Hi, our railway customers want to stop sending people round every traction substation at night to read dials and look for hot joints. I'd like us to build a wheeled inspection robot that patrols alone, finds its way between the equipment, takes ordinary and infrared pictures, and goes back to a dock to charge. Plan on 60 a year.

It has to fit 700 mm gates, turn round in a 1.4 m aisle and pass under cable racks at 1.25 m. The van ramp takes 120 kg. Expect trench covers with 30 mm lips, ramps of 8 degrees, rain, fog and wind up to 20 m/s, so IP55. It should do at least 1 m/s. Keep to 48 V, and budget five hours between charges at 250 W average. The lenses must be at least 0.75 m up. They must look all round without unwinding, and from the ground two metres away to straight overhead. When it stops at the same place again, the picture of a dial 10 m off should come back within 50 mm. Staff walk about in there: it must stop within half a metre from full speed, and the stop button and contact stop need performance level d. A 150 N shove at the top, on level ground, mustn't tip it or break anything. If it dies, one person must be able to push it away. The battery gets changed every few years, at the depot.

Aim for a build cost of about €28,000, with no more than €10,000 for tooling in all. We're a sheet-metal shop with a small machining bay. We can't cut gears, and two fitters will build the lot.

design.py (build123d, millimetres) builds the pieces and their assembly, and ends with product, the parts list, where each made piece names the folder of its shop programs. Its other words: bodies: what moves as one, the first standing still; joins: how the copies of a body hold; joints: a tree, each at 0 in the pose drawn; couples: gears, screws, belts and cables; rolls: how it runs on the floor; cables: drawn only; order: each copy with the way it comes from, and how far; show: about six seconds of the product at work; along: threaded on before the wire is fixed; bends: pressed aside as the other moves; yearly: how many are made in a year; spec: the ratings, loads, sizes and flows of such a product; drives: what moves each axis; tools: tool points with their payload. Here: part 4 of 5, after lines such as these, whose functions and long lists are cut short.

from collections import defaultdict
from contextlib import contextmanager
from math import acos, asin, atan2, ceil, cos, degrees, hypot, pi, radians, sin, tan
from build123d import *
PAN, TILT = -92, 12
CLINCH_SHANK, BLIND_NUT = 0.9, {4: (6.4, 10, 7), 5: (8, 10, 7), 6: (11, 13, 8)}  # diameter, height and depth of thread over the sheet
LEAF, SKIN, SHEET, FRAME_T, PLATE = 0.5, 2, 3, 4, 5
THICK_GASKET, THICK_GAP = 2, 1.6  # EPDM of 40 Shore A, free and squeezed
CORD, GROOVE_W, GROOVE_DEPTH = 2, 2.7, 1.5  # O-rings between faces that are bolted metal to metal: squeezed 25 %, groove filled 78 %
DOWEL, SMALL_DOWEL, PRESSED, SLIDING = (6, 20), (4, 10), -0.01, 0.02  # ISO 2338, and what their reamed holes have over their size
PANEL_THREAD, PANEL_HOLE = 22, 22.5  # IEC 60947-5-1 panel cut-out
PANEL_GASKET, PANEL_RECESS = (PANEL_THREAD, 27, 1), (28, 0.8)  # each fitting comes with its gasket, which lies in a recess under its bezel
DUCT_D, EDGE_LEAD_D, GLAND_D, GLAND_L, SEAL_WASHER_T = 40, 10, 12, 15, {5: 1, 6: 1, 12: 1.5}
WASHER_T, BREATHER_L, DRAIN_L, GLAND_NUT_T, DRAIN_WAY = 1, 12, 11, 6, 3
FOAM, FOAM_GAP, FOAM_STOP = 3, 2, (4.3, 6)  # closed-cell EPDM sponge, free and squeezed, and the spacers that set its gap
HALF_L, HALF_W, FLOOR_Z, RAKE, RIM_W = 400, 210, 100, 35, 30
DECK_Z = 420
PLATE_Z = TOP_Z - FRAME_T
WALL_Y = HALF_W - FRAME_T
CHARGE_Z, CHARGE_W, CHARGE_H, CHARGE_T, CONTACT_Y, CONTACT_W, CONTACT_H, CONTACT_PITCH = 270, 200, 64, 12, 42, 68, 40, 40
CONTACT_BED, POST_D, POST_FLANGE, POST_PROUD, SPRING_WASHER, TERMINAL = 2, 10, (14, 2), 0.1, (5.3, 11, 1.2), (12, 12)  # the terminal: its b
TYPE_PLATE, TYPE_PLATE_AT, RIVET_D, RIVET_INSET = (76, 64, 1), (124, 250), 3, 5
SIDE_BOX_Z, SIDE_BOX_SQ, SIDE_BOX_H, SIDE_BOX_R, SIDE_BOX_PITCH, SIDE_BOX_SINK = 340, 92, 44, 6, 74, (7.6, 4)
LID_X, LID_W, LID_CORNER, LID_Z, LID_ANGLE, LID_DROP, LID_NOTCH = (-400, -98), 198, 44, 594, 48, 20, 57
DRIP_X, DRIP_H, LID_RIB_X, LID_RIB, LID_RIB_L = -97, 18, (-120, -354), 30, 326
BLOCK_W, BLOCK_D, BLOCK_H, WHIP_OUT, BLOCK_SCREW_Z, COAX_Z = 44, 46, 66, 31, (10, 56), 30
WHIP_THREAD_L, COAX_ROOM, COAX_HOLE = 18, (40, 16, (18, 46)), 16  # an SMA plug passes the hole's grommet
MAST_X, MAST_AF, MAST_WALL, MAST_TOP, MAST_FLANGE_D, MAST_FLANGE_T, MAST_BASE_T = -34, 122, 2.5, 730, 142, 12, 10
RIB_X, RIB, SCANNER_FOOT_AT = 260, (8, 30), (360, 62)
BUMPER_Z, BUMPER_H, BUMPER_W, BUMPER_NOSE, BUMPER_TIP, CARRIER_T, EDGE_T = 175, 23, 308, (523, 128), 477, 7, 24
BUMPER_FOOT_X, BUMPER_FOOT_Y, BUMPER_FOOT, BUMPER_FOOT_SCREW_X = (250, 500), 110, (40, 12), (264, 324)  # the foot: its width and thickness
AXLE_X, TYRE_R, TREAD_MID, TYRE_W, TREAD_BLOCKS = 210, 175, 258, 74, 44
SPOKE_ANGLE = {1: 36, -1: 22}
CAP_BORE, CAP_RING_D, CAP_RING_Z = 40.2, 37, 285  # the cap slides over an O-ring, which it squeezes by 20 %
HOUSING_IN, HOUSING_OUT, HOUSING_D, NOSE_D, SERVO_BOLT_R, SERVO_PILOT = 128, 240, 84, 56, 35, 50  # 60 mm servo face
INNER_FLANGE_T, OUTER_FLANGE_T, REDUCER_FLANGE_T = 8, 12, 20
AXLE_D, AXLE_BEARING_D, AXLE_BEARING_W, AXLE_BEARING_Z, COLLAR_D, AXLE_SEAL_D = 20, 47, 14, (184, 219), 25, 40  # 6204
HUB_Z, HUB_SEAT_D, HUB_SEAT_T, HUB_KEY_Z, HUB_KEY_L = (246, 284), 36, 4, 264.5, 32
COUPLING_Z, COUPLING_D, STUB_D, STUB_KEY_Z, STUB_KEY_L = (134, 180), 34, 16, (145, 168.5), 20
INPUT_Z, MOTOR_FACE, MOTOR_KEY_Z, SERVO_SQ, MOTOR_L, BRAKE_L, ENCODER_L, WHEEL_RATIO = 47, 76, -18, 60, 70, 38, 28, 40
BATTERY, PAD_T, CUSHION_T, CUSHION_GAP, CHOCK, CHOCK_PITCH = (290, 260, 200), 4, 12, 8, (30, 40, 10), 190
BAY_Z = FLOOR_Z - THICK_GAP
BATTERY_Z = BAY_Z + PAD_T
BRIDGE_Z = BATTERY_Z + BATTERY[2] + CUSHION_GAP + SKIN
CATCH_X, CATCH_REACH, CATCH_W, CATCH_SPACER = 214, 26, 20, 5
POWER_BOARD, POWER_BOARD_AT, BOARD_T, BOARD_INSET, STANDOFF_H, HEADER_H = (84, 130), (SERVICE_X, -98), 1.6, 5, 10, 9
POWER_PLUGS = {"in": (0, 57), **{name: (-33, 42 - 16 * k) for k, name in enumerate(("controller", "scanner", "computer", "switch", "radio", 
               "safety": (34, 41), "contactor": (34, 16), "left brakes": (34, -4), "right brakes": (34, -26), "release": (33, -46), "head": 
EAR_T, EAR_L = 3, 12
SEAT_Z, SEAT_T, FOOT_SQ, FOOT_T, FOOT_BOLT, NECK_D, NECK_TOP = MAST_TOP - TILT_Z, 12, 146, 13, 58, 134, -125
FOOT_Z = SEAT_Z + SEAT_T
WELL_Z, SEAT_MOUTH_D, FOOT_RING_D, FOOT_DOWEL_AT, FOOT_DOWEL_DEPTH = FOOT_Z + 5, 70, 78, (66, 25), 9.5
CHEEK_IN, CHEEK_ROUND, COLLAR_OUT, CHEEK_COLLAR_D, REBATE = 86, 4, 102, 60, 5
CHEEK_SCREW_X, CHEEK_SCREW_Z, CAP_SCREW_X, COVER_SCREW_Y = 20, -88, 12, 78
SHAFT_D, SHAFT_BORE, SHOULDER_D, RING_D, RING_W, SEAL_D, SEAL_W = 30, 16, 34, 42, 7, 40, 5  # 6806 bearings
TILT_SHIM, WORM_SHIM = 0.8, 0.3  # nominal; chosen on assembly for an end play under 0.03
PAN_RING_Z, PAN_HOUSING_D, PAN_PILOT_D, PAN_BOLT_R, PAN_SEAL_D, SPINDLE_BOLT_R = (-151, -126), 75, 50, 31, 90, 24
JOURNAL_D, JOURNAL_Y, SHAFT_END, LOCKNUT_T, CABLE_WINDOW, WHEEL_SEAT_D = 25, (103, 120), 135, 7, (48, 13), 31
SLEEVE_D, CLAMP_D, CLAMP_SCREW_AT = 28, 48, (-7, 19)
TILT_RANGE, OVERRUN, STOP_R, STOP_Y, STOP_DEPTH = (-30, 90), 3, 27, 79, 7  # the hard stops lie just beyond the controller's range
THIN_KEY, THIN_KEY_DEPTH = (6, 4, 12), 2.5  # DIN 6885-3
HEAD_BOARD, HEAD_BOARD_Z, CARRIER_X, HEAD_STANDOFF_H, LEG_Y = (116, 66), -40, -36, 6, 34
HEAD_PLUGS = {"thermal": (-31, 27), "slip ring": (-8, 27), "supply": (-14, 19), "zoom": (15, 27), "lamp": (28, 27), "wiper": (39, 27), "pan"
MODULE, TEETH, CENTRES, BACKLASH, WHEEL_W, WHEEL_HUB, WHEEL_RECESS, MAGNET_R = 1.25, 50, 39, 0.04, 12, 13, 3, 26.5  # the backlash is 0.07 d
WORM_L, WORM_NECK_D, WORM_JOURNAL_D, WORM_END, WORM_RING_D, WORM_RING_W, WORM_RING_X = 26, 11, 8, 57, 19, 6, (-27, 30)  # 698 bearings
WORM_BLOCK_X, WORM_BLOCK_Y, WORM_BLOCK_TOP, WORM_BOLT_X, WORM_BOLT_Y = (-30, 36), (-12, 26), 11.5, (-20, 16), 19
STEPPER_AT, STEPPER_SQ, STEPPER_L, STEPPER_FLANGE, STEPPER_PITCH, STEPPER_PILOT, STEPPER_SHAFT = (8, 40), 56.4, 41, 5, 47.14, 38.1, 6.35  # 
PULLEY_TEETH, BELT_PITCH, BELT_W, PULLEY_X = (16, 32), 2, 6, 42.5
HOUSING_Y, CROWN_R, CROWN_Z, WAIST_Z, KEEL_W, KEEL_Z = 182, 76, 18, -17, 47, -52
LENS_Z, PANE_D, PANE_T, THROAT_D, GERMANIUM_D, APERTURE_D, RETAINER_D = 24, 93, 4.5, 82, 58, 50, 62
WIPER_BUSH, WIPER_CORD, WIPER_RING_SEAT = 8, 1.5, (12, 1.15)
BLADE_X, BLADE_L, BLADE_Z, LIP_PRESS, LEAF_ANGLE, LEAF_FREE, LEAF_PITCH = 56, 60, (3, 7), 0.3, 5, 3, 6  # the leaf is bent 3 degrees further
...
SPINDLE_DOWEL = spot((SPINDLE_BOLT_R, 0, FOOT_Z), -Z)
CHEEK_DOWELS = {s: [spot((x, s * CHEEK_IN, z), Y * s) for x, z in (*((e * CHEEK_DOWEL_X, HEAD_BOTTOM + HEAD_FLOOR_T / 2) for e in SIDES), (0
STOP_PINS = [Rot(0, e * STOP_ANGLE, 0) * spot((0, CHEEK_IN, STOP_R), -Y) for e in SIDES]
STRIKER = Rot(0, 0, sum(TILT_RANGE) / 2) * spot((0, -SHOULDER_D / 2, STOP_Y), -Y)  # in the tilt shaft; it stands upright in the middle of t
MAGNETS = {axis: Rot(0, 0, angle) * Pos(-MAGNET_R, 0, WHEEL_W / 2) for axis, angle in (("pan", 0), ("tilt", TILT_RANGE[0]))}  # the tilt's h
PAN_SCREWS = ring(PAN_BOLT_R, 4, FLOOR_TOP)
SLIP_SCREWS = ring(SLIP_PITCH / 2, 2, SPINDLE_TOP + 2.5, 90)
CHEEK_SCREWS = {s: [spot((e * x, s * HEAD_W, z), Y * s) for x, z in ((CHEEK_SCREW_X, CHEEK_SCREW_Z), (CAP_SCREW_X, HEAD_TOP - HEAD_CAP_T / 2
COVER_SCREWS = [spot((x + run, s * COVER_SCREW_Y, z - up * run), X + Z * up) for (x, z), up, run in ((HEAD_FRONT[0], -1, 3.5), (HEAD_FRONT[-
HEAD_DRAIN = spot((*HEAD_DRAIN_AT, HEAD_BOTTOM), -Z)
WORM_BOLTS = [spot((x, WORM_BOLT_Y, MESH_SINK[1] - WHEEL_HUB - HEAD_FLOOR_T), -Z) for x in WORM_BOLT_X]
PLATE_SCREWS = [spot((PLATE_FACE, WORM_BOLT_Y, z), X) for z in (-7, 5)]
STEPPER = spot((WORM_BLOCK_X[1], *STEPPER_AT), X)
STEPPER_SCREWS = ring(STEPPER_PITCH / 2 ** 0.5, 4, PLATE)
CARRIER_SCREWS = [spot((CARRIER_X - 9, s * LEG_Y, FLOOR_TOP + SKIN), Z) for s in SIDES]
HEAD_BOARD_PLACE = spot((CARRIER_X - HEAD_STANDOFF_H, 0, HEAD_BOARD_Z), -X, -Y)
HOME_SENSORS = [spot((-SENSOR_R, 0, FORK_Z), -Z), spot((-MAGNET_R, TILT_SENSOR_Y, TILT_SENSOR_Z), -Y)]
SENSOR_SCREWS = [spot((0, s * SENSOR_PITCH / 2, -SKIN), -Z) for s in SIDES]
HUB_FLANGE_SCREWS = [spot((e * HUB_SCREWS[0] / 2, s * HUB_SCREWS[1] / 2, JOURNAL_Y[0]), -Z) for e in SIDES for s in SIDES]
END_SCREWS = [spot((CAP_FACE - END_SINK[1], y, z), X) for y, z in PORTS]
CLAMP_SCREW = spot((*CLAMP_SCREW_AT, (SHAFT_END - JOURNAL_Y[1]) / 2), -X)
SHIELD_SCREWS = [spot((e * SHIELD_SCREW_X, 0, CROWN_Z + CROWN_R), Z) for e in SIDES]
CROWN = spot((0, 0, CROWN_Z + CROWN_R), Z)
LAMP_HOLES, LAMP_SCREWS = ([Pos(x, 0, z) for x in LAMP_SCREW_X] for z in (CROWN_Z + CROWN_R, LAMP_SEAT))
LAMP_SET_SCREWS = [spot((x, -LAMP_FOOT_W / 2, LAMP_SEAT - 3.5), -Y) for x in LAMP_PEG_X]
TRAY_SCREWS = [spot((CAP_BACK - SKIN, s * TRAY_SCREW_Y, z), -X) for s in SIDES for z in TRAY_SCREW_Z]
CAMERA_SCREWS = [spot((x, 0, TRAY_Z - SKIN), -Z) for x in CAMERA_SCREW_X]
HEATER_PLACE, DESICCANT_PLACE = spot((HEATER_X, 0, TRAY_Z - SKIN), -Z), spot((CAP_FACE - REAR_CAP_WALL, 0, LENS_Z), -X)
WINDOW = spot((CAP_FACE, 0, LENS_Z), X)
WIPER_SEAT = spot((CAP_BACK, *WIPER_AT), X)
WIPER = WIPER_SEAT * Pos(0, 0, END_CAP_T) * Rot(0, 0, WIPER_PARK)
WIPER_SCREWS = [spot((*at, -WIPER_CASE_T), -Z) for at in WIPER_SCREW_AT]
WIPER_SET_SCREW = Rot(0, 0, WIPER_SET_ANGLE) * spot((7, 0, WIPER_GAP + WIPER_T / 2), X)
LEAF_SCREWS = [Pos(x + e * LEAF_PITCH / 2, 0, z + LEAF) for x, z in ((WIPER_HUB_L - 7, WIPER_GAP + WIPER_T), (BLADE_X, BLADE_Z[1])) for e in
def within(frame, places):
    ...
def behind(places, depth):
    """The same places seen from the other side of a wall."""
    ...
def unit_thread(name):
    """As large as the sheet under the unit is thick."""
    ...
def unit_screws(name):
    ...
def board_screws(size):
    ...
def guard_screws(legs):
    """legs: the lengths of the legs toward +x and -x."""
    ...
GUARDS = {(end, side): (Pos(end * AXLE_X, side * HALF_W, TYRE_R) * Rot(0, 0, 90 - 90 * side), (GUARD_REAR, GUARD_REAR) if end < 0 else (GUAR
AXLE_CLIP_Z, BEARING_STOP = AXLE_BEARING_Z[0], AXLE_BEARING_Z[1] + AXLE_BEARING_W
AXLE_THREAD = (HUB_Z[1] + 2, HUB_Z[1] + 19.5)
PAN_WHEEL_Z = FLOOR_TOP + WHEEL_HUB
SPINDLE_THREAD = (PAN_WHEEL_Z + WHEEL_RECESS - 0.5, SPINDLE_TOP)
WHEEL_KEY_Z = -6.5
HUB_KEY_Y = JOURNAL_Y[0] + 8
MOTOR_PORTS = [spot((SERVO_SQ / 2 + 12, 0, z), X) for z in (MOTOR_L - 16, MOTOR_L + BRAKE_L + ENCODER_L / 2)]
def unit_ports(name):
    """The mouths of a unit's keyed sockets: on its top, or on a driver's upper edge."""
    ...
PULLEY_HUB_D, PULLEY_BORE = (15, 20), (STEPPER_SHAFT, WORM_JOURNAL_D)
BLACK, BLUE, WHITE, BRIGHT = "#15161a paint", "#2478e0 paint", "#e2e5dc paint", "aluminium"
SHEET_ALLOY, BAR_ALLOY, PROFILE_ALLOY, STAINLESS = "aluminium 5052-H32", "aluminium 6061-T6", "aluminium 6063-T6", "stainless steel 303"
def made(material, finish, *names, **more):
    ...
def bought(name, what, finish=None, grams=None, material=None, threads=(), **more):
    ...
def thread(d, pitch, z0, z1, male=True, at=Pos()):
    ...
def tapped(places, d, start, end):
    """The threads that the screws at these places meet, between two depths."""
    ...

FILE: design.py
made(PROFILE_ALLOY, WHITE, "Camera tube", threads=[thread(LAMP_HOLE, 1, 0, -10, False, CROWN)])
made("alloy steel 42CrMo4", "zinc steel", "Axle", threads=[thread(16, 1.5, *AXLE_THREAD)])
made("stainless spring steel 301", "blackened steel", "Wiper arm", flexible=True)
made(STAINLESS, "stainless steel", "Pan spindle", threads=[thread(SHAFT_D, 1.5, *SPINDLE_THREAD)])
made(STAINLESS, "stainless steel", "Tilt shaft")
made("PA6-GF30", "black plastic", "Contact carrier")
made(BAR_ALLOY, BLACK, "Antenna block", threads=[thread(16, 1.5, BLOCK_H, BLOCK_H - WHIP_THREAD_L, False, Pos(WHIP_OUT, 0))])
made(BAR_ALLOY, "#0a0a0c paint", "Lens hood")
made("copper", "copper", "Charging contact")
made("brass C360", "brass", "Contact post")
made("PA12", BLACK, "Side box")
made("rubber EPDM", "black rubber", "Battery pad", "Cap gasket", "Tray gasket", "Hatch gasket")
made("foam", "black foam", "Lid gasket", "Cover gasket", "Side gasket", "Battery cushion")
made("FR4", "green plastic", "Power board", "Head board")

WHEEL = "pneumatic wheel 3.00-8 on a five-spoke split rim"
REDUCER = "right-angle planetary reducer, 60 mm frame, 40:1, 40 N m rated and 80 peak"
SERVO = "servo motor 48 V 200 W 3000 rpm 0.64 N m, 60 mm flange, with 24 V spring brake and encoder"
SCANNER = "2D laser scanner 24 V 22 W, 190 degrees, 80 m, with two field outputs, IP67"
STEPPER_NAME = "stepper motor NEMA 23, 0.55 N m 2.8 A 1.4 mH, with encoder"
SLIP_RING = "capsule slip ring 16 mm, 18 ways of 2 A, for 24 V and Ethernet"
WIPER_UNIT = "wiper gear motor 24 V 2 W, 0.3 N m, whose own crank swings the shaft 70 degrees, with sealed bush and park switch"
STOP = "emergency stop button 22 mm, two normally closed channels, 24 V 6 A, IP65"
EDGE = "safety edge 24 V, monitored by an 8k2 end resistor, on an aluminium carrier"
LAMP = "LED spot lamp 12 V 10 W, IP66"
BLADE = "wiper blade 60 long, rubber on a steel spine"
SOCKET_KINDS = {"Data socket": "8 poles, Ethernet", "Service socket": "5 poles, CAN", "Socket": "2 poles, 15 A"}
PANEL = [thread(PANEL_THREAD, 1, 0, -10)]
bought("Tyre", WHEEL, "#1c1c1c rubber", 1400, "rubber NR")
bought("Rim", WHEEL, BRIGHT, 750, "aluminium A356", tapped(HUB_BOLTS, 6, 6, 22))
bought("Rim barrel", WHEEL, BLACK, 650, "aluminium A356")
bought("Reducer", REDUCER, BRIGHT, 1450, BAR_ALLOY, tapped(within(MOTOR, MOTOR_SCREWS), 5, 7, 19) + tapped(REDUCER_BOLTS, 5, HALF_W - HOUSING_IN, HALF_W - HOUSING_IN + REDUCER_FLANGE_T))
bought("Reducer output", REDUCER, "steel", 250, "alloy steel 42CrMo4")
bought("Reducer input", REDUCER, "steel", 150, "alloy steel 42CrMo4")
bought("Coupling", "rigid clamp coupling for 16 mm shafts, with keyway, 90 N m", "blackened steel", material="steel C45")
bought("Wheel motor", SERVO, BLACK, 750)
bought("Wheel rotor", SERVO, "steel", 250)
bought("Wheel brake", SERVO, BRIGHT, 400)
bought("Wheel encoder", SERVO, "black plastic", 100)
for name, what in (("Axle bearing", "BEARING 6204"), ("Worm bearing", "BEARING 698")):
    bought(name + " inner", what)
    bought(name + " outer", what)
bought("Head bearing inner", "ball bearing 6806-2RS, 30 x 42 x 7", "steel", 9, "bearing steel 100Cr6")
bought("Head bearing outer", "ball bearing 6806-2RS, 30 x 42 x 7", "steel", 16, "bearing steel 100Cr6")
for name, size in (("Axle seal", "25 x 40 x 7"), ("Pan seal", "75 x 90 x 8"), ("Tilt seal", "30 x 40 x 5")):
    bought(name, "shaft lip seal DIN 3760 " + size, "black rubber", material="rubber NBR")
bought("Bore circlip", "circlip DIN 472 47 x 1.75", "blackened steel", 6, "spring steel", flexible=True)
bought("Axle circlip", "circlip DIN 471 20 x 1.2", "blackened steel", 2, "spring steel")
for name, size in (("Coupling key", "5 x 5 x 20"), ("Hub key", "6 x 6 x 32"), ("Thin key", "6 x 4 x 12")):
    bought(name, "parallel key DIN 6885 " + size, "steel", material="steel C45")
bought("Axle washer", "ISO7089 M16")
bought("Axle nut", "ISO4032 M16x1.5")
bought("Gland nut", "ISO4035 M12x1.5", "stainless steel")
bought("Nut M4", "ISO4032 M4", "stainless steel")
bought("Nut M5", "ISO4032 M5", "stainless steel")
bought("Washer M5", "ISO7089 M5", "stainless steel")
bought("Catch spacer", "spacer 6.4 x 12 x 5", "stainless steel", material="stainless steel 304")
bought("Cover spacer", "spacer {} x {} x {}".format(*FOAM_STOP, FOAM_GAP), "stainless steel", material="stainless steel 304")
bought("Side box sleeve", "spacer {} x {} x {}".format(*FOAM_STOP, SIDE_BOX_H - SIDE_BOX_SINK[1]), "stainless steel", material="stainless steel 304")
bought("Spring washer M5", "conical washer DIN 6796 M5, drawn pressed flat", "stainless steel", material="stainless spring steel 301")
bought("Ring terminal", "angled ring terminal M5 for 4 mm2, tinned", "tin", material="copper")
bought("Rivet", f"RIVET {RIVET_D}x{TYPE_PLATE[2] + SHEET}", BRIGHT)
for size in (DOWEL, SMALL_DOWEL):
    bought("Dowel {}x{}".format(*size), "ISO2338 {}x{}".format(*size), "stainless steel")
for name, bore in (("Housing O-ring", NOSE_D), ("Hub O-ring", CAP_RING_D), ("Foot O-ring", FOOT_RING_D)):
    bought(name, f"ORING {bore}x{CORD}", material="rubber EPDM")
bought("Worm shim", "shim ring DIN 988 13 x 19, thickness to suit", "steel", material="spring steel")
bought("Tilt shim", "shim ring 36 x 42, thickness to suit", "steel", material="spring steel")
bought("Earth stud", "STUD M5x12")
for size in SEAL_WASHER_T:
    bought(f"Sealing washer M{size}", f"bonded sealing washer M{size}, steel with an NBR lip", "stainless steel", material="stainless steel 304")
bought("Foot washer", "ISO7089 M8", "stainless steel")
bought("Foot nut", "ISO4032 M8", "stainless steel")
bought("Panel gasket", "flat gasket {} x {} x {}".format(*PANEL_GASKET), "black rubber", material="rubber NBR")
bought("Panel nut", "panel nut M22 x 1", "steel", 6, "brass C360", [thread(PANEL_THREAD, 1, 0, 4, False)])
bought("Pan locknut", "locknut DIN 981 KM6, M30 x 1.5", "steel", 43, "steel C45", [thread(SHAFT_D, 1.5, 0, LOCKNUT_T, False)])
bought("Clamp collar", "one-piece clamp collar 28 x 48 x 15", BRIGHT, material="aluminium 7075-T6", threads=tapped([CLAMP_SCREW], 6, 0.8 - CLAMP_SCREW_AT[0], 21))
for size in (4, 5):
    bought(f"Clinch nut M{size}", f"CLINCH M{size}")
for size, (_, _, depth) in BLIND_NUT.items():
    bought(f"Blind nut M{size}", f"closed-end self-clinching nut M{size}", "stainless steel", material="stainless steel 303", threads=tapped([Pos(0, 0, depth)], size, 0, depth + CLINCH_SHANK))
bought("Power standoff", f"STANDOFF M3x{STANDOFF_H}")
bought("Head standoff", f"STANDOFF M3x{HEAD_STANDOFF_H}")
for name, what in (("Box grommet", "grommet for a 40 mm hole, 8 deep"), ("Mast grommet", "sleeve grommet for a 40 mm hole, 28 deep"), ("Column grommet", "split membrane grommet for five leads in a 40 mm hole"),
                   ("Edge grommet", "grommet for a 10 mm hole in 3 mm sheet"), ("Wall grommet", "membrane grommet for one lead in a 10 mm hole in 4 mm sheet"), ("Coax grommet", "grommet for a 16 mm hole in 2 mm sheet")):
    bought(name, what, "black rubber", material="rubber EPDM")
bought("Gland", "cable gland M12 x 1.5, long thread, for 3 to 6.5 mm, IP68", "black plastic", 4, "PA6", [thread(GLAND_D, 1.5, 0, -GLAND_L)])
bought("Breather", "membrane vent plug M12 x 1.5, IP66", "black plastic", 4, "PA6", [thread(GLAND_D, 1.5, 0, -BREATHER_L)])
bought("Drain plug", "breather drain plug M12 x 1.5 with cross holes, IP66", "black plastic", 4, "PA6", [thread(GLAND_D, 1.5, 0, -DRAIN_L)])
bought("Drain nut", "castellated locknut M12 x 1.5", "stainless steel", material="stainless steel 304", threads=[thread(GLAND_D, 1.5, 0, GLAND_NUT_T, False)])
bought("Fan", "fan 60 x 60 x 25, 24 V 2 W, 40 m3/h", "black plastic", 60)
bought("Battery", "LiFePO4 battery 48 V 30 Ah, with BMS protection, thermistor and a blind-mate plug", "#3a4450 paint", 16000)
bought("Battery socket", "floating blind-mate socket 60 V 75 A, with charge and BMS poles", "black plastic", 60)
bought("Release battery", "LiFePO4 battery 24 V 0.6 Ah, with BMS protection, thermistor and its own charger", "#3a4450 plastic", 170)
bought("Servo driver", "twin-channel servo driver 48 V, 2 x 6 A (18 A peak), with two-channel safe torque off, brake outputs with a release input, encoder outputs, a braking resistor and CAN", "#30343a paint", 600)
EARS = {name: tapped(unit_screws(name), 3, 0, EAR_T) for name, _ in BAY_UNITS}
bought("Motion controller", "motion controller 24 V 5 W, with CAN, Ethernet and sonar inputs", "#8a9096 paint", 300, threads=EARS["Motion controller"])
bought("Safety controller", "safety controller 24 V 3 W, PL d, with inputs for a stop button, two 8k2 edges and two scanner fields, safe speed, slowing and direction from four encoders, two safe outputs with a delay, and CAN",
       "#e0b020 plastic", 220, threads=EARS["Safety controller"])
bought("Converter", "DC-DC converter 48 V to 24 V 240 W", BRIGHT, 320)
bought("Inertial unit", "inertial unit 5 V 0.5 W", "#c03020 paint", 60, threads=EARS["Inertial unit"])
bought("Contactor", "two-pole DC contactor 48 V 100 A, with precharge and mirror contact, coil 24 V 4 W", "black plastic", 220)
bought("Fuse block", "fuse block 58 V with a 40 A and a 7.5 A fuse", "black plastic", 60)
bought("Charge guard", "blocking diode module 60 V 15 A, two inlets, with a 15 A fuse", "black plastic", 60)
bought("Computer", "fanless industrial computer 24 V 30 W", "#30343a paint", 1600)
bought("Network switch", "Ethernet switch, 8 ports, 24 V 4 W", "#8a9096 paint", 300)
bought("Radio", "radio bridge 5.8 and 2.4 GHz, 24 V 8 W", "#d8d8d8 plastic", 300)
bought("Sonar", "ultrasonic sensor 24 V 0.5 W, IP67", "black plastic", 35, threads=PANEL)
bought("Stop button", STOP, "chrome", 50, threads=PANEL)
bought("Stop mushroom", STOP, "#d0202a plastic", 15)
bought("Main switch", "rotary switch 22 mm, three positions (run, off, push), with spring return from push to off, 48 V 10 A, IP65", "black plastic", 50, threads=PANEL)
bought("Start button", "push button 22 mm, 24 V 3 A, IP65", "#9fc8ae plastic", 35, threads=PANEL)
bought("Beacon", "signal lamp 50 mm, 24 V 1 W, IP67", "black plastic", 45, threads=PANEL)
bought("Beacon dome", "signal lamp 50 mm, 24 V 1 W, IP67", "#c9dccf plastic", 15)
bought("Microphone", "outdoor USB microphone 5 V 0.5 W", BRIGHT, 90, threads=PANEL)
for name, poles in SOCKET_KINDS.items():
    what = f"keyed square-flange socket with tethered cap, {poles}, IP67"
    bought(name, what, "#77797a paint", 40)
    bought(name + " cap", what, "black plastic", 12)
for name, what in (("Side antenna", "whip antenna 5.8 GHz, with M16 base"), ("Rear antenna", "whip antenna 2.4 GHz, with M16 base")):
    bought(name + " base", what, "chrome", 45, threads=[thread(16, 1.5, 0, -14)])
    bought(name, what, "black plastic", 25)
bought("Edge carrier", EDGE, BLACK, 300, PROFILE_ALLOY, tapped(EDGE_SCREWS, 4, SHEET, SHEET + CARRIER_T))
bought("Safety edge", EDGE, "#202226 rubber", 250, "rubber EPDM")
bought("Scanner", SCANNER, BLACK, 1500, threads=tapped(SCANNER_SCREWS, 6, SHEET, SHEET + 9))
bought("Scanner housing", SCANNER, "#cfcfc4 paint", 1700, threads=tapped(SCANNER_FOOT_SCREWS, 6, SHEET, SHEET + 9))
bought("Scanner hood", SCANNER, "#0c0c12 plastic", 500)
# The shop can neither grind a worm nor hob a throat: the two come from a gear maker as matched sets, with the wheels bored, keyed and pocketed to order.
bought("Worm", "worm shaft, module 1.25, one start, hardened and ground", "steel", material="case-hardening steel 16MnCr5")
for name, bore in (("Worm wheel", SHAFT_D), ("Tilt worm wheel", WHEEL_SEAT_D)):
    bought(name, f"throated worm wheel, module 1.25, 50 teeth, bore {bore}", "bronze", material="phosphor bronze")
bought("Stepper", STEPPER_NAME, BLACK, 400)
bought("Stepper rotor", STEPPER_NAME, "steel", 100)
for k, name in enumerate(("Motor pulley", "Worm pulley")):
    bought(name, f"timing pulley GT2, {PULLEY_TEETH[k]} teeth", BRIGHT, material=BAR_ALLOY, threads=tapped([spot((PULLEY_HUB_D[k] / 2, 0, 3.5), X)], 3, 0, (PULLEY_HUB_D[k] - PULLEY_BORE[k]) / 2))
bought("Belt", "timing belt GT2 130 x 6", "black rubber", 2, "rubber CR")
bought("Slip ring", SLIP_RING, "black plastic", 20)
bought("Slip ring rotor", SLIP_RING, "brass", 8)
bought("Home sensor", "Hall switch 5 V", "black plastic", 2, threads=tapped(SENSOR_SCREWS, 3, SKIN, SKIN + 6))
bought("Home magnet", "MAGNET 4x2")
bought("Seal tape", "self-adhesive sponge tape 4.5 x 2", "black foam", 1, "foam")
bought("Zoom camera", "network zoom camera block 1080p 30x, 12 V 5 W", "#24242c plastic", 350, threads=tapped(CAMERA_SCREWS, 3, SKIN, SKIN + 5))
bought("Thermal camera", "network thermal camera core 640 x 480, 12 V 3 W", "#24242c plastic", 300, threads=tapped(CAMERA_SCREWS, 3, SKIN, SKIN + 5))
bought("Heater", "PTC heating plate 12 V 4 W with thermostat and thermal fuse", BRIGHT, 12)
bought("Desiccant", "self-adhesive desiccant pack, 15 g", "white plastic", 15)
bought("Zoom window", "toughened glass disc 93 x 3", "clear", 51, "glass")
bought("Thermal window", "coated germanium window 58 x 3", "#d9d3a0 plastic", 42, "glass")
bought("Window O-ring", "ORING 52x1.5", material="rubber EPDM")
bought("Window retainer", "lens retaining ring M62 x 1", BLACK, 14, BAR_ALLOY, [thread(RETAINER_D, 1, 0, 5)])
bought("Lamp", LAMP, WHITE, 350)
bought("Lamp foot", "saddle foot for the spot lamp", WHITE, 30, BAR_ALLOY, tapped(LAMP_SET_SCREWS, 3, 0, (LAMP_FOOT_W - LAMP_PEG_D) / 2))
bought("Lamp reflector", LAMP, "#55585c paint", 30)
bought("Blanking plug", "blanking plug M12 x 1", "#e2e5dc plastic", 4, "PA6", [thread(LAMP_HOLE, 1, 0, -8)])
bought("Wiper motor", WIPER_UNIT, "steel", 65)
bought("Wiper shaft", WIPER_UNIT, "steel", 4)

bought("Wiper O-ring", f"ORING {WIPER_BUSH}x{WIPER_CORD}", material="rubber EPDM")
bought("Wiper blade", BLADE, "black rubber", 1, "rubber EPDM")
bought("Wiper spine", BLADE, "blackened steel", 9, "stainless steel 304", tapped(LEAF_SCREWS[2:], 2.5, LEAF, LEAF + BLADE_Z[1] - BLADE_Z[0]))

# ---------------------------------------------------------------- assembly, step by step
PLACES, BODIES, JOINS, STEPS, JOINTS, COUPLES, DRIVES, WHEELS = defaultdict(list), defaultdict(list, chassis=[]), [], [[]], [], [], [], []
SCREW_KINDS = {"Cap": "ISO4762", "Button": "ISO7380", "Countersunk": "ISO10642", "Set": "ISO4026"}


def point(frame, at=(0, 0, 0)):
    return [round(v, 3) for v in (frame * Pos(at)).position]


def direction(frame, way=Z):
    return [round(v, 5) for v in (frame * Pos(way)).position - frame.position]


def copy(name, at, body="chassis"):
    PLACES[name].append(at)
    BODIES[body].append(f"{name}-{len(PLACES[name])}")
    return BODIES[body][-1]


def step(names, frame=Pos(), way=Z, travel=60):
    """way: where the copies come from, in the frame; or a list of moves from their place outward."""
    moves = {"path": [direction(frame, move) for move in way]} if isinstance(way, list) else {"from": direction(frame, way), "travel": travel}
    STEPS[-1].append({"put": names, **(moves if STEPS[-1] else {})})
    return names


def put(name, at=Pos(), way=Z, travel=60, body="chassis"):
    return step([copy(name, at, body)], at, way, travel)[0]


def put_all(name, places, way=Z, travel=20, body="chassis"):
    """Copies that come from the same side go in one step."""
    names, sides = [copy(name, p, body) for p in places], defaultdict(list)
    for one, p in zip(names, places):
        sides[tuple(direction(p, way))].append(one)
    for side, some in sides.items():
        step(some, way=Vector(side), travel=travel)
    return names


def screws(kind, size, length, places, body="chassis", finish="stainless steel", beyond=None):
    """beyond: the rest of the way out, for screws that lie inside a box or under an overhang.
    Every screw and nut goes in with medium threadlocker, which locks and seals its thread; that is listed as no join"""
    name = f"{kind} screw M{size}x{length}"
    bought(name, f"{SCREW_KINDS[kind]} M{size}x{length}", finish)
    if not beyond:
        return put_all(name, places, travel=length + 2, body=body)
    return step([copy(name, p, body) for p in places], way=[Vector(direction(places[0])) * 50, beyond])


def join(how, first, *others):
    JOINS.extend([first, other, how] for other in others)


def bed(first, *others):
    """A screwed joint whose faces are bedded in silicone against water, and can be parted again. It is listed as glue"""
    join("glue", first, *others)


def sealed_screws(size, length, places, body="chassis"):
    """Cap screws in holes that lead in from the weather."""
    put_all(f"Sealing washer M{size}", places, travel=8, body=body)
    screws("Cap", size, length, [p * Pos(0, 0, SEAL_WASHER_T[size]) for p in places], body)


def skirt_screws(places):
    put_all("Washer M5", places, travel=8)
    screws("Button", 5, 10, [p * Pos(0, 0, WASHER_T) for p in places])


def dowels(size, places, proud, into, body="chassis"):
    """Pressed in until their ends stand so far out of these places."""
    join("press", into, *put_all("Dowel {}x{}".format(*size), [p * Pos(0, 0, proud - size[1]) for p in places], travel=size[1] + 10, body=body))


@contextmanager
def bench(name, frame=Pos(), way=Z, travel=60):
    """What is put together in this block is built aside, and then goes in as one."""
    STEPS.append([])
    yield
    steps = STEPS.pop()
    STEPS[-1].append({"group": name, "steps": steps})
    moves = {"path": [direction(frame, move) for move in way]} if isinstance(way, list) else {"from": direction(frame, way), "travel": travel}
    STEPS[-1].append({"put": ["@" + name], **(moves if any("put" in s for s in STEPS[-1]) else {})})


def bearing(name, at, outer_body, inner_body, way=Z, travel=60):
    return step([copy(name + " outer", at, outer_body), copy(name + " inner", at, inner_body)], at, way, travel)


def clinch(size, places, sheet, kind="Clinch"):
    join("press", sheet, *put_all(f"{kind} nut M{size}", places, travel=6))


def hinge(name, on, moves, frame, axis=Z, **more):
    JOINTS.append({"name": name, "type": "hinge", "on": on, "moves": moves, "at": point(frame), "axis": direction(frame, axis), **more})


def panel_fitting(names, at, wall):
    put("Panel gasket", at, travel=8)
    step([copy(name, at) for name in names], at, Z, 50)
    put("Panel nut", behind([at], wall)[0], travel=45)


def vent(name, at, nut=None, body="chassis"):
    put(f"Sealing washer M{GLAND_D}", at, travel=8, body=body)
    put(name, at * Pos(0, 0, SEAL_WASHER_T[GLAND_D]), travel=20, body=body)
    if nut:
        put(nut, behind([at], SHEET)[0], travel=20)


def fit_units(units, length):
    for name, at in units:
        put(name, at, travel=70)
        screws("Cap", unit_thread(name), length, within(at, unit_screws(name)))


def build_hull():
    """Nuts and stud are pressed into the loose sheets; these are TIG-welded tight all round, and then powder coated."""
    hull = put("Hull")
    clinch(4, behind(within(CHARGE, CHARGE_SCREWS), CHARGE_T + SHEET), hull, "Blind")
    clinch(5, behind(BATTERY_TRAY_SCREWS, 2 * SHEET + THICK_GAP) + behind(TOP_END_SCREWS, FRAME_T + SHEET), hull, "Blind")
    clinch(6, behind([end * p for end in ENDS for p in BUMPER_SCREWS], 2 * SHEET) + behind([end * CATCH for end in ENDS], FRAME_T + CATCH_SPACER + SHEET) + behind(FEET_SCREWS, BUMPER_FOOT[1] + SHEET), hull, "Blind")
    join("press", hull, put("Earth stud", EARTH_STUD, -Z, 20))
    for side, name in zip(SIDES, ("Left wall", "Right wall")):
        with bench(name.lower(), way=Y * side):
            wall, guards = put(name), [GUARDS[end, side] for end in SIDES]
            clinch(5, behind([p for p in TOP_SCREWS if p.position.Y * side > 0], 2 * FRAME_T) + behind([at * p for at, legs in guards for p in guard_screws(legs)], SKIN + FRAME_T), wall, "Blind")
            if side > 0:
                clinch(4, behind(SIDE_BOX_NUTS, FRAME_T), wall, "Blind")
            join("weld", wall, *put_all("Plate lug", [p * Pos(0, 0, -SHEET) for p in RACK_SCREWS if p.position.Y * side > 0], -Y))
        join("weld", hull, wall)
    put("Nut M5", EARTH_STUD * Pos(0, 0, SHEET), travel=20)
    carrier = put("Contact carrier", CHARGE)
    screws("Countersunk", 4, 20, within(CHARGE, CHARGE_SCREWS))
    studs = [CHARGE * c * p for c in CONTACTS for p in CONTACT_SCREWS]
    bed(carrier, hull, *put_all("Charging contact", within(CHARGE, CONTACTS)))
    screws("Countersunk", 5, 25, studs)
    bed(carrier, *step([copy("Contact post", p) for p in behind(studs, PLATE)], way=[X * 60, Z * 250]))
    step([copy("Ring terminal", p) for p in TERMINALS], way=[X * 60, Z * 250])
    put_all("Washer M5", behind(studs[1:3], POST_END))
    put_all("Spring washer M5", behind(studs, POST_END + WASHER_T))
    put_all("Nut M5", behind(studs, POST_END + WASHER_T + SPRING_WASHER[2]))
    bed(hull, put("Type plate", TYPE_PLATE_PLACE, travel=20))
    put_all("Rivet", within(TYPE_PLATE_PLACE, RIVETS), travel=10)
    for at in SONARS:
        panel_fitting(["Sonar"], at, SHEET)
    vent("Breather", BREATHER, "Gland nut")
    for name, at in zip(SOCKET_KINDS, SOCKETS):
        put("Panel gasket", at, travel=8)
        step([copy(name, at), copy(name + " cap", at)], at, Z, 30)
    screws("Button", 3, 8, [p for at in SOCKETS for p in within(at, SOCKET_SCREWS)])
    for end, name in zip(ENDS, ("front", "rear")):
        with bench(name + " bumper", end, X):
            shelf = put("Bumper shelf", end)
            join("press", shelf, put("Edge grommet", end * LIP_SPOTS[2], travel=12))
            step([copy("Edge carrier", end), copy("Safety edge", end)], end, X)
            screws("Button", 4, 10, within(end, EDGE_SCREWS))
        screws("Button", 6, 12, within(end, BUMPER_SCREWS))
        bed(hull, shelf)
        for part, height in ((f"Sealing washer M{GLAND_D}", 0), ("Gland", SEAL_WASHER_T[GLAND_D])):
            step([copy(part, end * EDGE_LEAD * Pos(0, 0, height))], end, [-X * 60, Z * 300])
        put("Gland nut", behind([end * EDGE_LEAD], 2 * SHEET)[0], travel=20)
    put_all("Bumper foot", BUMPER_FEET, -Z)
    screws("Countersunk", 6, 20, FEET_SCREWS)
    for (end, side), (at, legs) in GUARDS.items():
        put("Rear mudguard" if end < 0 else "Front left mudguard" if side > 0 else "Front right mudguard", at, Y)
        screws("Button", 5, 12, within(at, guard_screws(legs)))
    join("press", "Left wall-1", put("Wall grommet", behind([SIDE_BOX], FRAME_T)[0], travel=12))
    put("Release battery", SIDE_BOX)
    screws("Cap", 4, 12, within(SIDE_BOX, RESERVE_SCREWS))
    with bench("side box", SIDE_BOX):
        join("glue", put("Side box", SIDE_BOX), *put_all("Side box sleeve", SIDE_BOX_NUTS[:4], travel=50), put("Side gasket", SIDE_BOX * Pos(0, 0, FOAM_GAP - FOAM), -Z, 10))
    screws("Cap", 4, 50, within(SIDE_BOX, SIDE_BOX_SCREWS))
    for name, at in WALL_UNITS:
        put(name, at, [Z * 60, Y * 300])
        screws("Cap", 4, 8, within(at, unit_screws(name)), beyond=Z * 300)


def corner_name(end, side):
    return f"{'front' if end > 0 else 'rear'} {'left' if side > 0 else 'right'}"


def spun(end, side):
    """A corner's frame, turned with its wheel so that x lies along a spoke."""
    return CORNERS[end, side] * Rot(0, 0, side * (90 - SPOKE_ANGLE[end]))


def build_axle(end, side):
    """No press force passes the balls: the axle goes into the outer bearing while a tube backs that inner ring.
    The inner bearing follows under a sleeve that bears on both its rings, with housing and axle each backed."""
    name, at, turning = corner_name(end, side), CORNERS[end, side], spun(end, side)
    wheel = name + " wheel"
    with bench(name + " axle", at, [-Z * 125, X * 300]):
        housing = put("Axle housing", at)
        outer = bearing("Axle bearing", at * Pos(0, 0, AXLE_BEARING_Z[1]), "chassis", wheel, -Z, 110)
        seal = put("Axle seal", at * Pos(0, 0, BEARING_STOP), Z, 20)
        axle = put("Axle", turning, Z, 90, wheel)
        put("Bearing spacer", at, -Z, 100)
        inner = bearing("Axle bearing", at * Pos(0, 0, AXLE_BEARING_Z[0]), "chassis", wheel, -Z, 80)
        join("snap", housing, put("Bore circlip", at * Pos(0, 0, AXLE_CLIP_Z - 1.75), -Z))
        join("press", housing, outer[0], inner[0], seal)
        put("Housing O-ring", at * Pos(0, 0, WALL_Y + GROOVE_DEPTH / 2))
        join("snap", axle, put("Axle circlip", turning * Pos(0, 0, AXLE_CLIP_Z - 1.2), -Z, 60, wheel))
        key = put("Coupling key", turning * key_plane(STUB_D / 2 - 3, STUB_KEY_Z[1]).location, [Z * 4, -X * 60], body=wheel)
        join("press", axle, outer[1], inner[1], key)
        coupling = put("Coupling", turning, -Z, 60, wheel)
        join("clamp", coupling, axle)
    sealed_screws(6, 16, within(at, HOUSING_SCREWS))
    return coupling


def build_drive(end, side, coupling):
    """The coupling is clamped on the reducer's shaft through the axle housing's window."""
    name, at, turning = corner_name(end, side), CORNERS[end, side], spun(end, side)
    wheel, rotor, motor_at = name + " wheel", name + " rotor", at * MOTOR
    with bench(name + " drive", at, [-Z * 30, X * 300]):
        _, output, pinion = step([copy("Reducer", at), copy("Reducer output", turning, wheel), copy("Reducer input", motor_at, rotor)])
        join("press", output, put("Coupling key", turning * key_plane(STUB_D / 2 - 3, STUB_KEY_Z[0]).location, travel=10, body=wheel))
        with bench(name + " motor", motor_at):
            motor, shaft, *_ = step([copy("Wheel motor", motor_at), copy("Wheel rotor", motor_at, rotor), copy("Wheel brake", motor_at), copy("Wheel encoder", motor_at)])
            join("press", shaft, put("Coupling key", motor_at * key_plane(4, MOTOR_KEY_Z).location, travel=10, body=rotor))
        screws("Cap", 5, 16, within(motor_at, MOTOR_SCREWS))
    sealed_screws(5, 100, within(at, REDUCER_BOLTS))
    join("clamp", coupling, output)
    hinge(wheel, "chassis", wheel, at * Pos(0, 0, TREAD_MID), Z * side)
    hinge(rotor, "chassis", rotor, motor_at)
    COUPLES.append({"follows": rotor, "drive": wheel, "ratio": side * WHEEL_RATIO, "between": [pinion, output], "unit": True})
    DRIVES.append({"joint": wheel, "by": [motor, shaft], "rated": 23, "peak": 60, "speed": 360, "brake": True})  # 0.64 N m x 40 x 0.9; 1.1 m/s


def build_wheel(end, side, axle):
    name, at = corner_name(end, side), spun(end, side)
    wheel = name + " wheel"
    join("press", axle, put("Hub key", at * key_plane(AXLE_D / 2 - 3.5, HUB_KEY_Z).location, travel=10, body=wheel))
    with bench(wheel, at, Z, 90):
        tyre = step([copy(part, at, wheel) for part in ("Tyre", "Rim", "Rim barrel")])[0]
        put("Wheel hub", at, body=wheel)
        grip = put("Hub O-ring", at * Pos(0, 0, CAP_RING_Z), travel=20, body=wheel)
        screws("Button", 6, 16, within(at, HUB_BOLTS), wheel, "blackened steel")
    put("Axle washer", at * Pos(0, 0, HUB_Z[1]), body=wheel)
    put("Axle nut", at * Pos(0, 0, HUB_Z[1] + 3), body=wheel)
    join("press", grip, put("Hub cap", at, body=wheel))
    WHEELS.append([wheel, tyre])


def build_equipment_plate():
    with bench("equipment plate", travel=120):
        plate, posts = put("Equipment plate"), within(POWER_BOARD_PLACE, board_screws(POWER_BOARD))
        join("press", plate, *put_all("Power standoff", [p * Pos(0, 0, -BOARD_T - STANDOFF_H) for p in posts], -Z))
        put("Battery socket", BATTERY_SOCKET, -Z)
        screws("Cap", 3, 6, behind(within(BATTERY_SOCKET, unit_screws("Battery socket")), EAR_T))
        for name, at in BAY_UNITS:
            put(name, at, travel=70)
            screws("Button", 3, 6, behind(within(at, unit_screws(name)), EAR_T + SHEET))
        fit_units(HATCH_UNITS, 6)
        put("Power board", POWER_BOARD_PLACE)
        screws("Button", 3, 8, posts)
    screws("Cap", 5, 10, RACK_SCREWS)


def build_battery_bay():
    """The robot is driven or pushed onto two service ramps, 300 high, and a jack raises the bay between them. It has no leads: the guides bring its plug to the socket, and two catches hold it for the screws."""
    with bench("battery bay", way=-Z, travel=300):
        tray = put("Battery tray")
        join("weld", tray, *put_all("Battery chock", CHOCKS), *put_all("Battery guide", GUIDES))
        vent("Drain plug", DRAIN, "Drain nut")
        join("glue", tray, put("Battery pad", Pos(0, 0, BAY_Z)), put("Tray gasket"))
        put("Battery", Pos(0, 0, BATTERY_Z))
        with bench("bridge", travel=240):
            join("glue", put("Battery bridge"), put("Battery cushion", Pos(0, 0, BRIDGE_Z - SKIN - CUSHION_T), -Z, 220))
        screws("Cap", 6, 10, BRIDGE_SCREWS)
    catches = [end * CATCH for end in ENDS]
    put_all("Catch spacer", [p * Pos(0, 0, -FRAME_T - CATCH_SPACER) for p in catches])
    put_all("Tray catch", catches)
    screws("Button", 6, 16, catches)
    screws("Button", 5, 12, BATTERY_TRAY_SCREWS)


def build_decks():
    with bench("top plate"):
        plate, beam = put("Top plate"), put("Mast beam", way=-Z)
        join("weld", plate, beam, put("Column rib", Pos(RIB_X, 0, PLATE_Z), -Z))
        dowels(DOWEL, MAST_DOWELS, -3, beam)
        clinch(5, behind(REAR_SKIRT_SCREWS + FRONT_SKIRT_SCREWS + HUMP_SCREWS, SKIN + FRAME_T) + behind(BOX_SCREWS, 2 * SKIN + FRAME_T), plate)
        clinch(5, behind(COLUMN_SCREWS, PLATE + SKIN + FRAME_T), plate, "Blind")
    screws("Countersunk", 5, 12, TOP_SCREWS + TOP_END_SCREWS)
    put("Hatch gasket")
    put("Hatch")
    screws("Button", 4, 10, HATCH_SCREWS)
    rear_deck = put("Rear deck")
    with bench("front deck", travel=70):
        front_deck = put("Front deck")
        for names, at in zip((["Stop button", "Stop mushroom"], ["Main switch"], ["Start button"]), BUTTONS):
            panel_fitting(names, at, SKIN)
    skirt_screws(REAR_SKIRT_SCREWS + FRONT_SKIRT_SCREWS)
    bed(plate, "Hull-1", "Left wall-1", "Right wall-1", rear_deck, front_deck)
    with bench("rear box"):
        box, floor, frame = put("Rear box"), put("Box floor", way=X, travel=300), put("Box frame")
        join("weld", box, floor, frame)
        join("weld", floor, frame)
        clinch(5, behind(LID_SCREWS, SKIN + FRAME_T), frame)
        for k, (at, name) in enumerate(zip(BLOCKS, ("Side antenna", "Side antenna", "Rear antenna")), 1):
            join("press", box, put("Coax grommet", at * COAX, [Z * 50, -Y * 180]))
            with bench(f"antenna {k}", at, X):  # its lead is put on here, through the block's open back
                bed(box, put("Antenna block", at))
                step([copy(part, at * Pos(WHIP_OUT, 0, BLOCK_H)) for part in (name + " base", name)], travel=20)
            screws("Cap", 5, 10, within(at, BLOCK_SCREWS), beyond=Z * 180)
    screws("Cap", 5, 10, BOX_SCREWS)
    join("press", floor, put("Box grommet", DUCTS["box"], travel=200))
    fit_units(BOX_UNITS, 12)
    put("Fan", FAN, travel=200)
    screws("Cap", 4, 35, within(FAN, FAN_SCREWS), beyond=Z * 150)
    join("glue", frame, put("Lid gasket"))
    with bench("lid", travel=280):
        join("weld", put("Box lid"), *put_all("Lid rib", [spot((x, 0, LID_Z - SKIN), -Z, X * -end) for x, end in zip(LID_RIB_X, SIDES)], travel=40))
    skirt_screws(LID_SCREWS)
    with bench("mast", travel=200):
        at = Pos(MAST_X, 0, DECK_Z)
        tube, base, flange = put("Mast tube", at), put("Mast base", at, -Z), put("Mast flange", STAND)
        join("weld", tube, base, flange)
        dowels(DOWEL, within(STAND, SEAT_DOWELS), -2, flange)
    screws("Cap", 8, 30, MAST_SCREWS)
    join("press", base, put("Mast grommet", DUCTS["mast"], travel=340))
    bed(rear_deck, box, floor, base)
    with bench("column"):
        column, foot = put("Column"), put("Column foot", way=-Z)
        join("weld", column, foot)
        clinch(4, behind(FACE_SCREWS, 2 * SHEET), column)
    screws("Cap", 5, 16, COLUMN_SCREWS)
    bed(front_deck, foot)
    join("press", foot, put("Column grommet", DUCTS["column"], travel=20))  # the column isn't tight: it drains under its front plate
    with bench("scanner", travel=280):
        clinch(5, behind(SHELF_SCREWS, 2 * SHEET + 0.2), put("Scanner shelf"))
        step([copy(part, Pos()) for part in ("Scanner", "Scanner housing", "Scanner hood")])
        screws("Button", 6, 10, SCANNER_FOOT_SCREWS)
    screws("Button", 5, 10, SHELF_SCREWS)
    screws("Button", 6, 10, SCANNER_SCREWS)
    with bench("column front", way=X):
        put("Column front")
        for names, at in zip((["Beacon", "Beacon dome"], ["Microphone"]), FITTINGS):
            panel_fitting(names, at, SHEET)
    screws("Button", 4, 10, FACE_SCREWS)
    put("Raised cover", travel=80)
    skirt_screws(HUMP_SCREWS)


def build_worm_drive(axis, at, wheel, wheel_angle, way):
    """Stepper, 2:1 belt and 50:1 worm. The block is packed with synthetic worm-gear grease, and set against the wheel with a dial gauge. wheel_angle: how far the wheel is turned on the head."""
    worm_body, rotor_body = axis + " worm", axis + " rotor"
    worm_at, motor_at = at * spot((0, 0, 0), X, -Y) * Rot(0, 0, TEETH * (wheel_angle - 90) % 360), at * STEPPER
    with bench(axis + " drive", at, way):
        body = put("Worm block", at, body="head")
        put("Worm shim", worm_at * Pos(0, 0, WORM_RING_X[0] - WORM_SHIM), Z, 70, "head")
        with bench(axis + " worm", worm_at, Z, 70):
            worm = put("Worm", worm_at, body=worm_body)
            for z, end in zip(WORM_RING_X, (-Z, Z)):
                outer, inner = bearing("Worm bearing", worm_at * Pos(0, 0, z), "head", worm_body, end, 30)
                join("press", body, outer)
                join("press", worm, inner)
        put("Motor plate", at, X, 30, "head")
        screws("Cap", 4, 12, within(at, PLATE_SCREWS), "head")
        motor = step([copy("Stepper", motor_at, "head"), copy("Stepper rotor", motor_at, rotor_body)], motor_at, -Z, 60)
        screws("Cap", 4, 16, within(motor_at, STEPPER_SCREWS), "head")
        put_all("Nut M4", behind(within(motor_at, STEPPER_SCREWS), PLATE + STEPPER_FLANGE), travel=10, body="head")
        pulleys = []
        for k, (name, place, on) in enumerate((("Motor pulley", motor_at * Pos(0, 0, PULLEY_X - WORM_BLOCK_X[1]), rotor_body), ("Worm pulley", worm_at * Pos(0, 0, PULLEY_X), worm_body))):
            pulleys.append(put(name, place, travel=20, body=on))
            screws("Set", 3, 4, [place * spot((PULLEY_BORE[k] / 2 + 3.5, 0, 3.5), X)], on)
        belt = copy("Belt", at * spot((PULLEY_X + 8.5, 0, 0), X, Vector(0, *STEPPER_AT)), "head")
        STEPS[-1].append({"put": [belt], "in_place": "wound"})  # a closed belt, worked over the pulleys while the stepper's screws are slack
    sealed_screws(5, 16, within(at, WORM_BOLTS), "head")
    hinge(worm_body, "head", worm_body, worm_at)
    hinge(rotor_body, "head", rotor_body, motor_at)
    COUPLES.append({"follows": worm_body, "drive": axis, "ratio": -TEETH, "between": [worm, wheel]})
    COUPLES.append({"follows": rotor_body, "drive": worm_body, "between": pulleys, "belt": belt})
    DRIVES.append({"joint": axis, "by": motor, "rated": 8, "peak": 13, "speed": 60 if axis == "pan" else 30})  # at 1.7 A: 0.2 N m at 1000 rpm and 0.33 at rest, x 2 x 50 x 0.4


def fit_worm_wheel(name, shaft, bore, magnet, at, way, body):
    join("press", shaft, put("Thin key", at * key_plane(bore / 2 - THIN_KEY_DEPTH, WHEEL_KEY_Z).location, travel=8, body=body))
    wheel = put(name, at, way, 70, body)
    join("glue", wheel, put("Home magnet", at * magnet * Pos(0, 0, -2), travel=8, body=body))
    return wheel


def build_cheek(side):
    """The seal's seat stays open until the shaft is in: through it a tube bears on the inner ring, so that no press force passes the balls."""
    at = HEAD * spot((0, 0, 0), Y * side)
    plate = put("Left cheek" if side > 0 else "Right cheek", HEAD, body="head")
    if side > 0:
        put("Tilt shim", at * Pos(0, 0, CHEEK_IN + RING_W), -Z, 20, "head")
    outer, inner = bearing("Head bearing", at * Pos(0, 0, CHEEK_IN), "head", "cameras", -Z, 20)
    join("press", plate, outer)
    return plate, inner

def build_camera(side, shaft):
    at, hub_at, on = CRADLE * Pos(0, side * HOUSING_Y, 0), CRADLE * spot((0, 0, 0), Y * side), "cameras"
    name, tube_at, rear = "thermal" if side > 0 else "zoom", at * ENDS[side > 0], at * ENDS[1]
    collar_at = hub_at * Pos(0, 0, JOURNAL_Y[1]) * ENDS[side > 0]
    join("press", shaft, put("Thin key", hub_at * key_plane(JOURNAL_D / 2 - THIN_KEY_DEPTH, HUB_KEY_Y).location, travel=8, body=on))
    with bench(name + " housing", hub_at, Z, 40):
        tube, hub = put("Camera tube", tube_at, body=on), put("Tilt hub", hub_at, -Z, 30, on)
        bed(hub, tube, shaft)
        screws("Countersunk", 4, 12, within(hub_at, HUB_FLANGE_SCREWS), on)
        collar = put("Clamp collar", collar_at, [Z * 17, X * 150], body=on)
        shield = put("Sunshield", tube_at, travel=80, body=on)
        screws("Button", 4, 8, within(tube_at, SHIELD_SCREWS + LAMP_HOLES * (side > 0)), on)
        if side > 0:
            bed(shield, tube, put("Blanking plug", at * CROWN, travel=12, body=on))
        else:
            foot = put("Lamp foot", at, travel=20, body=on)
            screws("Countersunk", 4, 16, within(at, LAMP_SCREWS), on)
            bed(shield, tube, foot)
            bed(foot, step([copy("Lamp", at, on), copy("Lamp reflector", at, on)], at, Z, 30)[0])
            screws("Set", 3, 5, within(at, LAMP_SET_SCREWS), on)
    pinch = collar_at * CLAMP_SCREW  # it lies along the tube: a long straight key reaches it from the open end
    screws("Cap", 6, 20, [pinch], on, beyond=Vector(direction(pinch)) * 100)
    join("clamp", collar, hub)
    put("Cap gasket", at, X, 30, on)
    with bench(name + " camera", at, X, 150):
        cap, window = put(name.capitalize() + " front cap", at, body=on), at * WINDOW
        if side > 0:  # bezel and glass are bedded in silicone
            join("glue", cap, put("Window bezel", window, body=on))
            put("Window O-ring", window * Pos(0, 0, -2 - 0.6), -Z, 20, on)
            put("Thermal window", window * Pos(0, 0, -6.2), -Z, 20, on)
            put("Window retainer", window * Pos(0, 0, -11.2), -Z, 20, on)
        else:
            hood = put("Lens hood", window, body=on)
            join("glue", hood, cap, put("Zoom window", window * Pos(0, 0, 1.5 - PANE_T), body=on))
            wiper = at * WIPER
            put("Wiper O-ring", at * WIPER_SEAT * Pos(0, 0, WIPER_RING_SEAT[1] / 2), -Z, 10, on)
            motor = step([copy("Wiper motor", at * WIPER_SEAT, on), copy("Wiper shaft", wiper, "wiper")], wiper, -Z, 30)
            screws("Cap", 3, 16, within(at * WIPER_SEAT, WIPER_SCREWS), on)
            with bench("wiper arm", wiper, Z, 20):
                put("Wiper hub", wiper, body="wiper")
                put("Wiper arm", wiper, travel=10, body="wiper")
                step([copy(part, wiper, "wiper") for part in ("Wiper spine", "Wiper blade")], wiper, -Z, 10)
                screws("Cap", 2.5, 4, within(wiper, LEAF_SCREWS), "wiper", "blackened steel")
            screws("Set", 3, 5, [wiper * WIPER_SET_SCREW * Pos(0, 0, -0.5)], "wiper")
            hinge("wiper", on, "wiper", wiper, range=[0, 70])
            DRIVES.append({"joint": "wiper", "by": motor, "rated": 0.3, "peak": 0.6, "speed": 120})
        tray = put("Camera tray", at, -X, 30, on)
        screws("Cap", 4, 8, within(at, TRAY_SCREWS), on)
        put(name.capitalize() + " camera", at, -X, 140, on)
        screws("Button", 3, 6, within(at, CAMERA_SCREWS), on)
        join("glue", tray, put("Heater", at * HEATER_PLACE, travel=10, body=on))
    put("Cap gasket", rear, X, 30, on)
    with bench(name + " rear cap", rear, X, 30):
        join("glue", put("Rear cap", rear, body=on), put("Desiccant", rear * DESICCANT_PLACE, travel=20, body=on))
    screws("Cap", 4, 20, within(at, END_SCREWS) + within(rear, END_SCREWS), on)


def build_head():
    hinge("pan", "chassis", "head", STAND)  # endless, through the slip ring
    hinge("tilt", "head", "cameras", HEAD, -Y, range=[-30 - TILT, 90 - TILT])
    seat = put("Head seat", STAND)
    bed("Mast flange-1", seat)
    screws("Countersunk", 6, 25, within(STAND, SEAT_SCREWS))
    dowels(DOWEL, within(STAND, FOOT_DOWELS), DOWEL[1] - SEAT_T, seat)
    put("Foot O-ring", STAND * Pos(0, 0, FOOT_Z - GROOVE_DEPTH / 2))
    with bench("head", travel=100):
        housing = put("Pan housing", HEAD, body="head")
        lower = bearing("Head bearing", HEAD * Pos(0, 0, PAN_RING_Z[0]), "head", "chassis")
        put("Pan spacer", HEAD, body="head")
        put("Inner spacer", STAND)
        upper = bearing("Head bearing", HEAD * Pos(0, 0, PAN_RING_Z[1]), "head", "chassis")
        floor = put("Head floor", HEAD, body="head")
        screws("Countersunk", 5, 20, within(HEAD, PAN_SCREWS), "head")
        vent("Drain plug", HEAD * HEAD_DRAIN, body="head")
        dowels(SMALL_DOWEL, within(HEAD, CHEEK_DOWELS[1][:2] + CHEEK_DOWELS[-1][:2]), 4, floor, "head")
        spindle = put("Pan spindle", STAND, -Z, 90)
        dowels(SMALL_DOWEL, [STAND * SPINDLE_DOWEL], -0.5, spindle)
        join("press", housing, lower[0], upper[0])
        put("Wheel spacer", STAND)
        wheel = fit_worm_wheel("Worm wheel", spindle, SHAFT_D, MAGNETS["pan"], STAND * Pos(0, 0, PAN_WHEEL_Z), Z, "chassis")
        put("Pan locknut", STAND * Pos(0, 0, PAN_WHEEL_Z + WHEEL_RECESS))
        step([copy("Slip ring", STAND), copy("Slip ring rotor", HEAD, "head")])
        screws("Cap", 2.5, 8, within(STAND, SLIP_SCREWS))
        build_worm_drive("pan", HEAD * PAN_DRIVE, wheel, -PAN, [Y * 3.3, Z * 90])
        with bench("tilt side", HEAD, -Y, 230):
            right, right_ring = build_cheek(-1)
            shaft_at = CRADLE * spot((0, 0, 0), Y)
            with bench("tilt shaft", shaft_at, Z, 70):
                shaft = put("Tilt shaft", shaft_at, body="cameras")
                wheel = fit_worm_wheel("Tilt worm wheel", shaft, WHEEL_SEAT_D, MAGNETS["tilt"], shaft_at * Pos(0, 0, WHEEL_HUB - CHEEK_IN), -Z, "cameras")
                join("press", shaft, wheel)
                dowels(DOWEL, [shaft_at * STRIKER], DOWEL[1] - STOP_DEPTH, shaft, "cameras")
            build_worm_drive("tilt", HEAD * TILT_DRIVE, wheel, -TILT, [Y * 100])
        with bench("head cap", HEAD, [Y * 6, Z * 60]):
            cap = put("Head cap", HEAD, body="head")
            dowels(SMALL_DOWEL, within(HEAD, CHEEK_DOWELS[1][2:] + CHEEK_DOWELS[-1][2:]), 4, cap, "head")
        with bench("left cheek", HEAD, Y, 60):
            left, left_ring = build_cheek(1)
            dowels(DOWEL, within(HEAD, STOP_PINS), DOWEL[1] - STOP_DEPTH, left, "head")
        join("press", shaft, right_ring, left_ring)
        bed(floor, housing, left, right)
        bed(cap, left, right)
        screws("Countersunk", 5, 16, within(HEAD, CHEEK_SCREWS[1] + CHEEK_SCREWS[-1]), "head")
        for side, plate in ((-1, right), (1, left)):  # greased, over a fitting cone on the shaft's end
            join("press", plate, put("Tilt seal", HEAD * spot((0, side * (COLLAR_OUT - SEAL_W), 0), Y * side), travel=45, body="head"))
        posts = within(HEAD * HEAD_BOARD_PLACE, board_screws(HEAD_BOARD))
        with bench("board carrier", HEAD, -X, 80):
            carrier = put("Board carrier", HEAD, body="head")
            join("press", carrier, *put_all("Head standoff", [p * Pos(0, 0, -BOARD_T - HEAD_STANDOFF_H) for p in posts], -Z, 10, "head"))
            put_all("Home sensor", within(HEAD, HOME_SENSORS), travel=10, body="head")
            screws("Button", 3, 6, [HEAD * at * p for at in HOME_SENSORS for p in SENSOR_SCREWS], "head")
        screws("Cap", 4, 10, within(HEAD, CARRIER_SCREWS), "head")
        put("Head board", HEAD * HEAD_BOARD_PLACE, body="head")
        screws("Button", 3, 6, posts, "head")
        for end in ENDS:
            for plate, y in zip((left, right)[::1 if end is ENDS[0] else -1], (CHEEK_IN + REBATE - 0.5, -CHEEK_IN)):
                join("glue", plate, put("Seal tape", HEAD * end * Pos(0, y, 0), X, 50, "head"))
            seats = [p * Pos(0, 0, -SKIN - FOAM_GAP) for p in COVER_SCREWS]
            for plate, pair in zip((floor, cap), (seats[:2], seats[2:])):
                join("glue", plate, put("Cover gasket", HEAD * end * Pos(0, -COVER_SCREW_Y, 0) * pair[0], travel=20, body="head"))
                put_all("Cover spacer", within(HEAD * end, pair), travel=10, body="head")
            put("Head cover", HEAD * end, X, 60, "head")
            screws("Button", 4, 10, within(HEAD * end, COVER_SCREWS), "head")
        with bench("foot", STAND, -Z, 60):
            join("press", put("Head foot", STAND), put("Pan seal", STAND * Pos(0, 0, NECK_TOP - 8), travel=20))
        screws("Cap", 5, 10, within(STAND, SPINDLE_SCREWS))
    for at in FOOT_SCREWS:
        screws("Cap", 8, 35, [STAND * at], beyond=Y * at.position.Y)
    for name, height in (("Foot washer", 0), ("Foot nut", 1.6)):
        for at in behind(within(STAND, FOOT_SCREWS), SEAT_T + FOOT_T + height):
            step([copy(name, at)], way=[Z * 11, Vector(at.position.X - MAST_X, at.position.Y)])
    for side in SIDES:
        build_camera(side, shaft)


build_hull()
for corner, coupling in [(corner, build_axle(*corner)) for corner in CORNERS]:
    build_drive(*corner, coupling)
build_equipment_plate()
build_battery_bay()
for number, corner in enumerate(CORNERS, 1):
    build_wheel(*corner, f"Axle-{number}")
build_decks()
build_head()


# ---------------------------------------------------------------- cables, but for the tethers
CABLES, BEND_RATIO = [], 3.5
POWER, SUPPLY, SIGNAL, NETWORK, RED, BLACK_LEAD, EARTH = "orange plastic", "dark grey plastic", "light grey plastic", "blue plastic", "red plastic", "black rubber", "green plastic"


def port(name, number, unit=0):
    return PLACES[name][unit] * unit_ports(name)[number], 1


def power_plug(name):
    return POWER_BOARD_PLACE * Pos(*POWER_PLUGS[name], BOARD_T + HEADER_H), 9


def head_plug(name):
    return HEAD * HEAD_BOARD_PLACE * Pos(*HEAD_PLUGS[name], BOARD_T), 6


def back_of(place, depth, x=0, y=0, plug=1):
    """The terminals behind a panel fitting."""
    return behind([place * Pos(x, y)], depth)[0], plug


def motor_port(end, side, number):
    return CORNERS[end, side] * MOTOR * MOTOR_PORTS[number], 1


def rounded(body, corners, radius):
    """Places and headings along a run of corners; each corner's arc has one at every 45 degrees."""
    run = [(corners[0], (corners[1] - corners[0]).normalized())]
    for before, corner, after in zip(corners, corners[1:], corners[2:]):
        a, b = (corner - before).normalized(), (after - corner).normalized()
        angle = acos(max(min(a.dot(b), 1), -1))
        if angle > 0.02:
            count, inward = ceil(angle / radians(46)), (b - a * a.dot(b)).normalized()
            centre = corner - a * (radius * tan(angle / 2)) + inward * radius
            run += [(centre + (a * sin(t) - inward * cos(t)) * radius, a * cos(t) + inward * sin(t)) for t in (angle * k / count for k in range(count + 1))]
    run.append((corners[-1], (corners[-1] - corners[-2]).normalized()))
    return [[body, [round(v, 3) for v in at], [round(v, 4) for v in way]] for at, way in run]


def lead(socket, d):
    """A cable leaves its socket square: the socket, and its first corner."""
    at, plug = socket
    return [(at * Pos(0, 0, z)).position for z in (0, plug + BEND_RATIO * d)]


def cable(d, finish, start, end, *corners, on="chassis"):
    """start, end: a socket and the length of its plug. The corners lie in the frame of the chassis or of the head."""
    frame = HEAD if on == "head" else Pos()
    CABLES.append({"d": d, "finish": finish, "through": rounded(on, [*lead(start, d), *((frame * Pos(c)).position for c in corners), *lead(end, d)[::-1]], BEND_RATIO * d)})
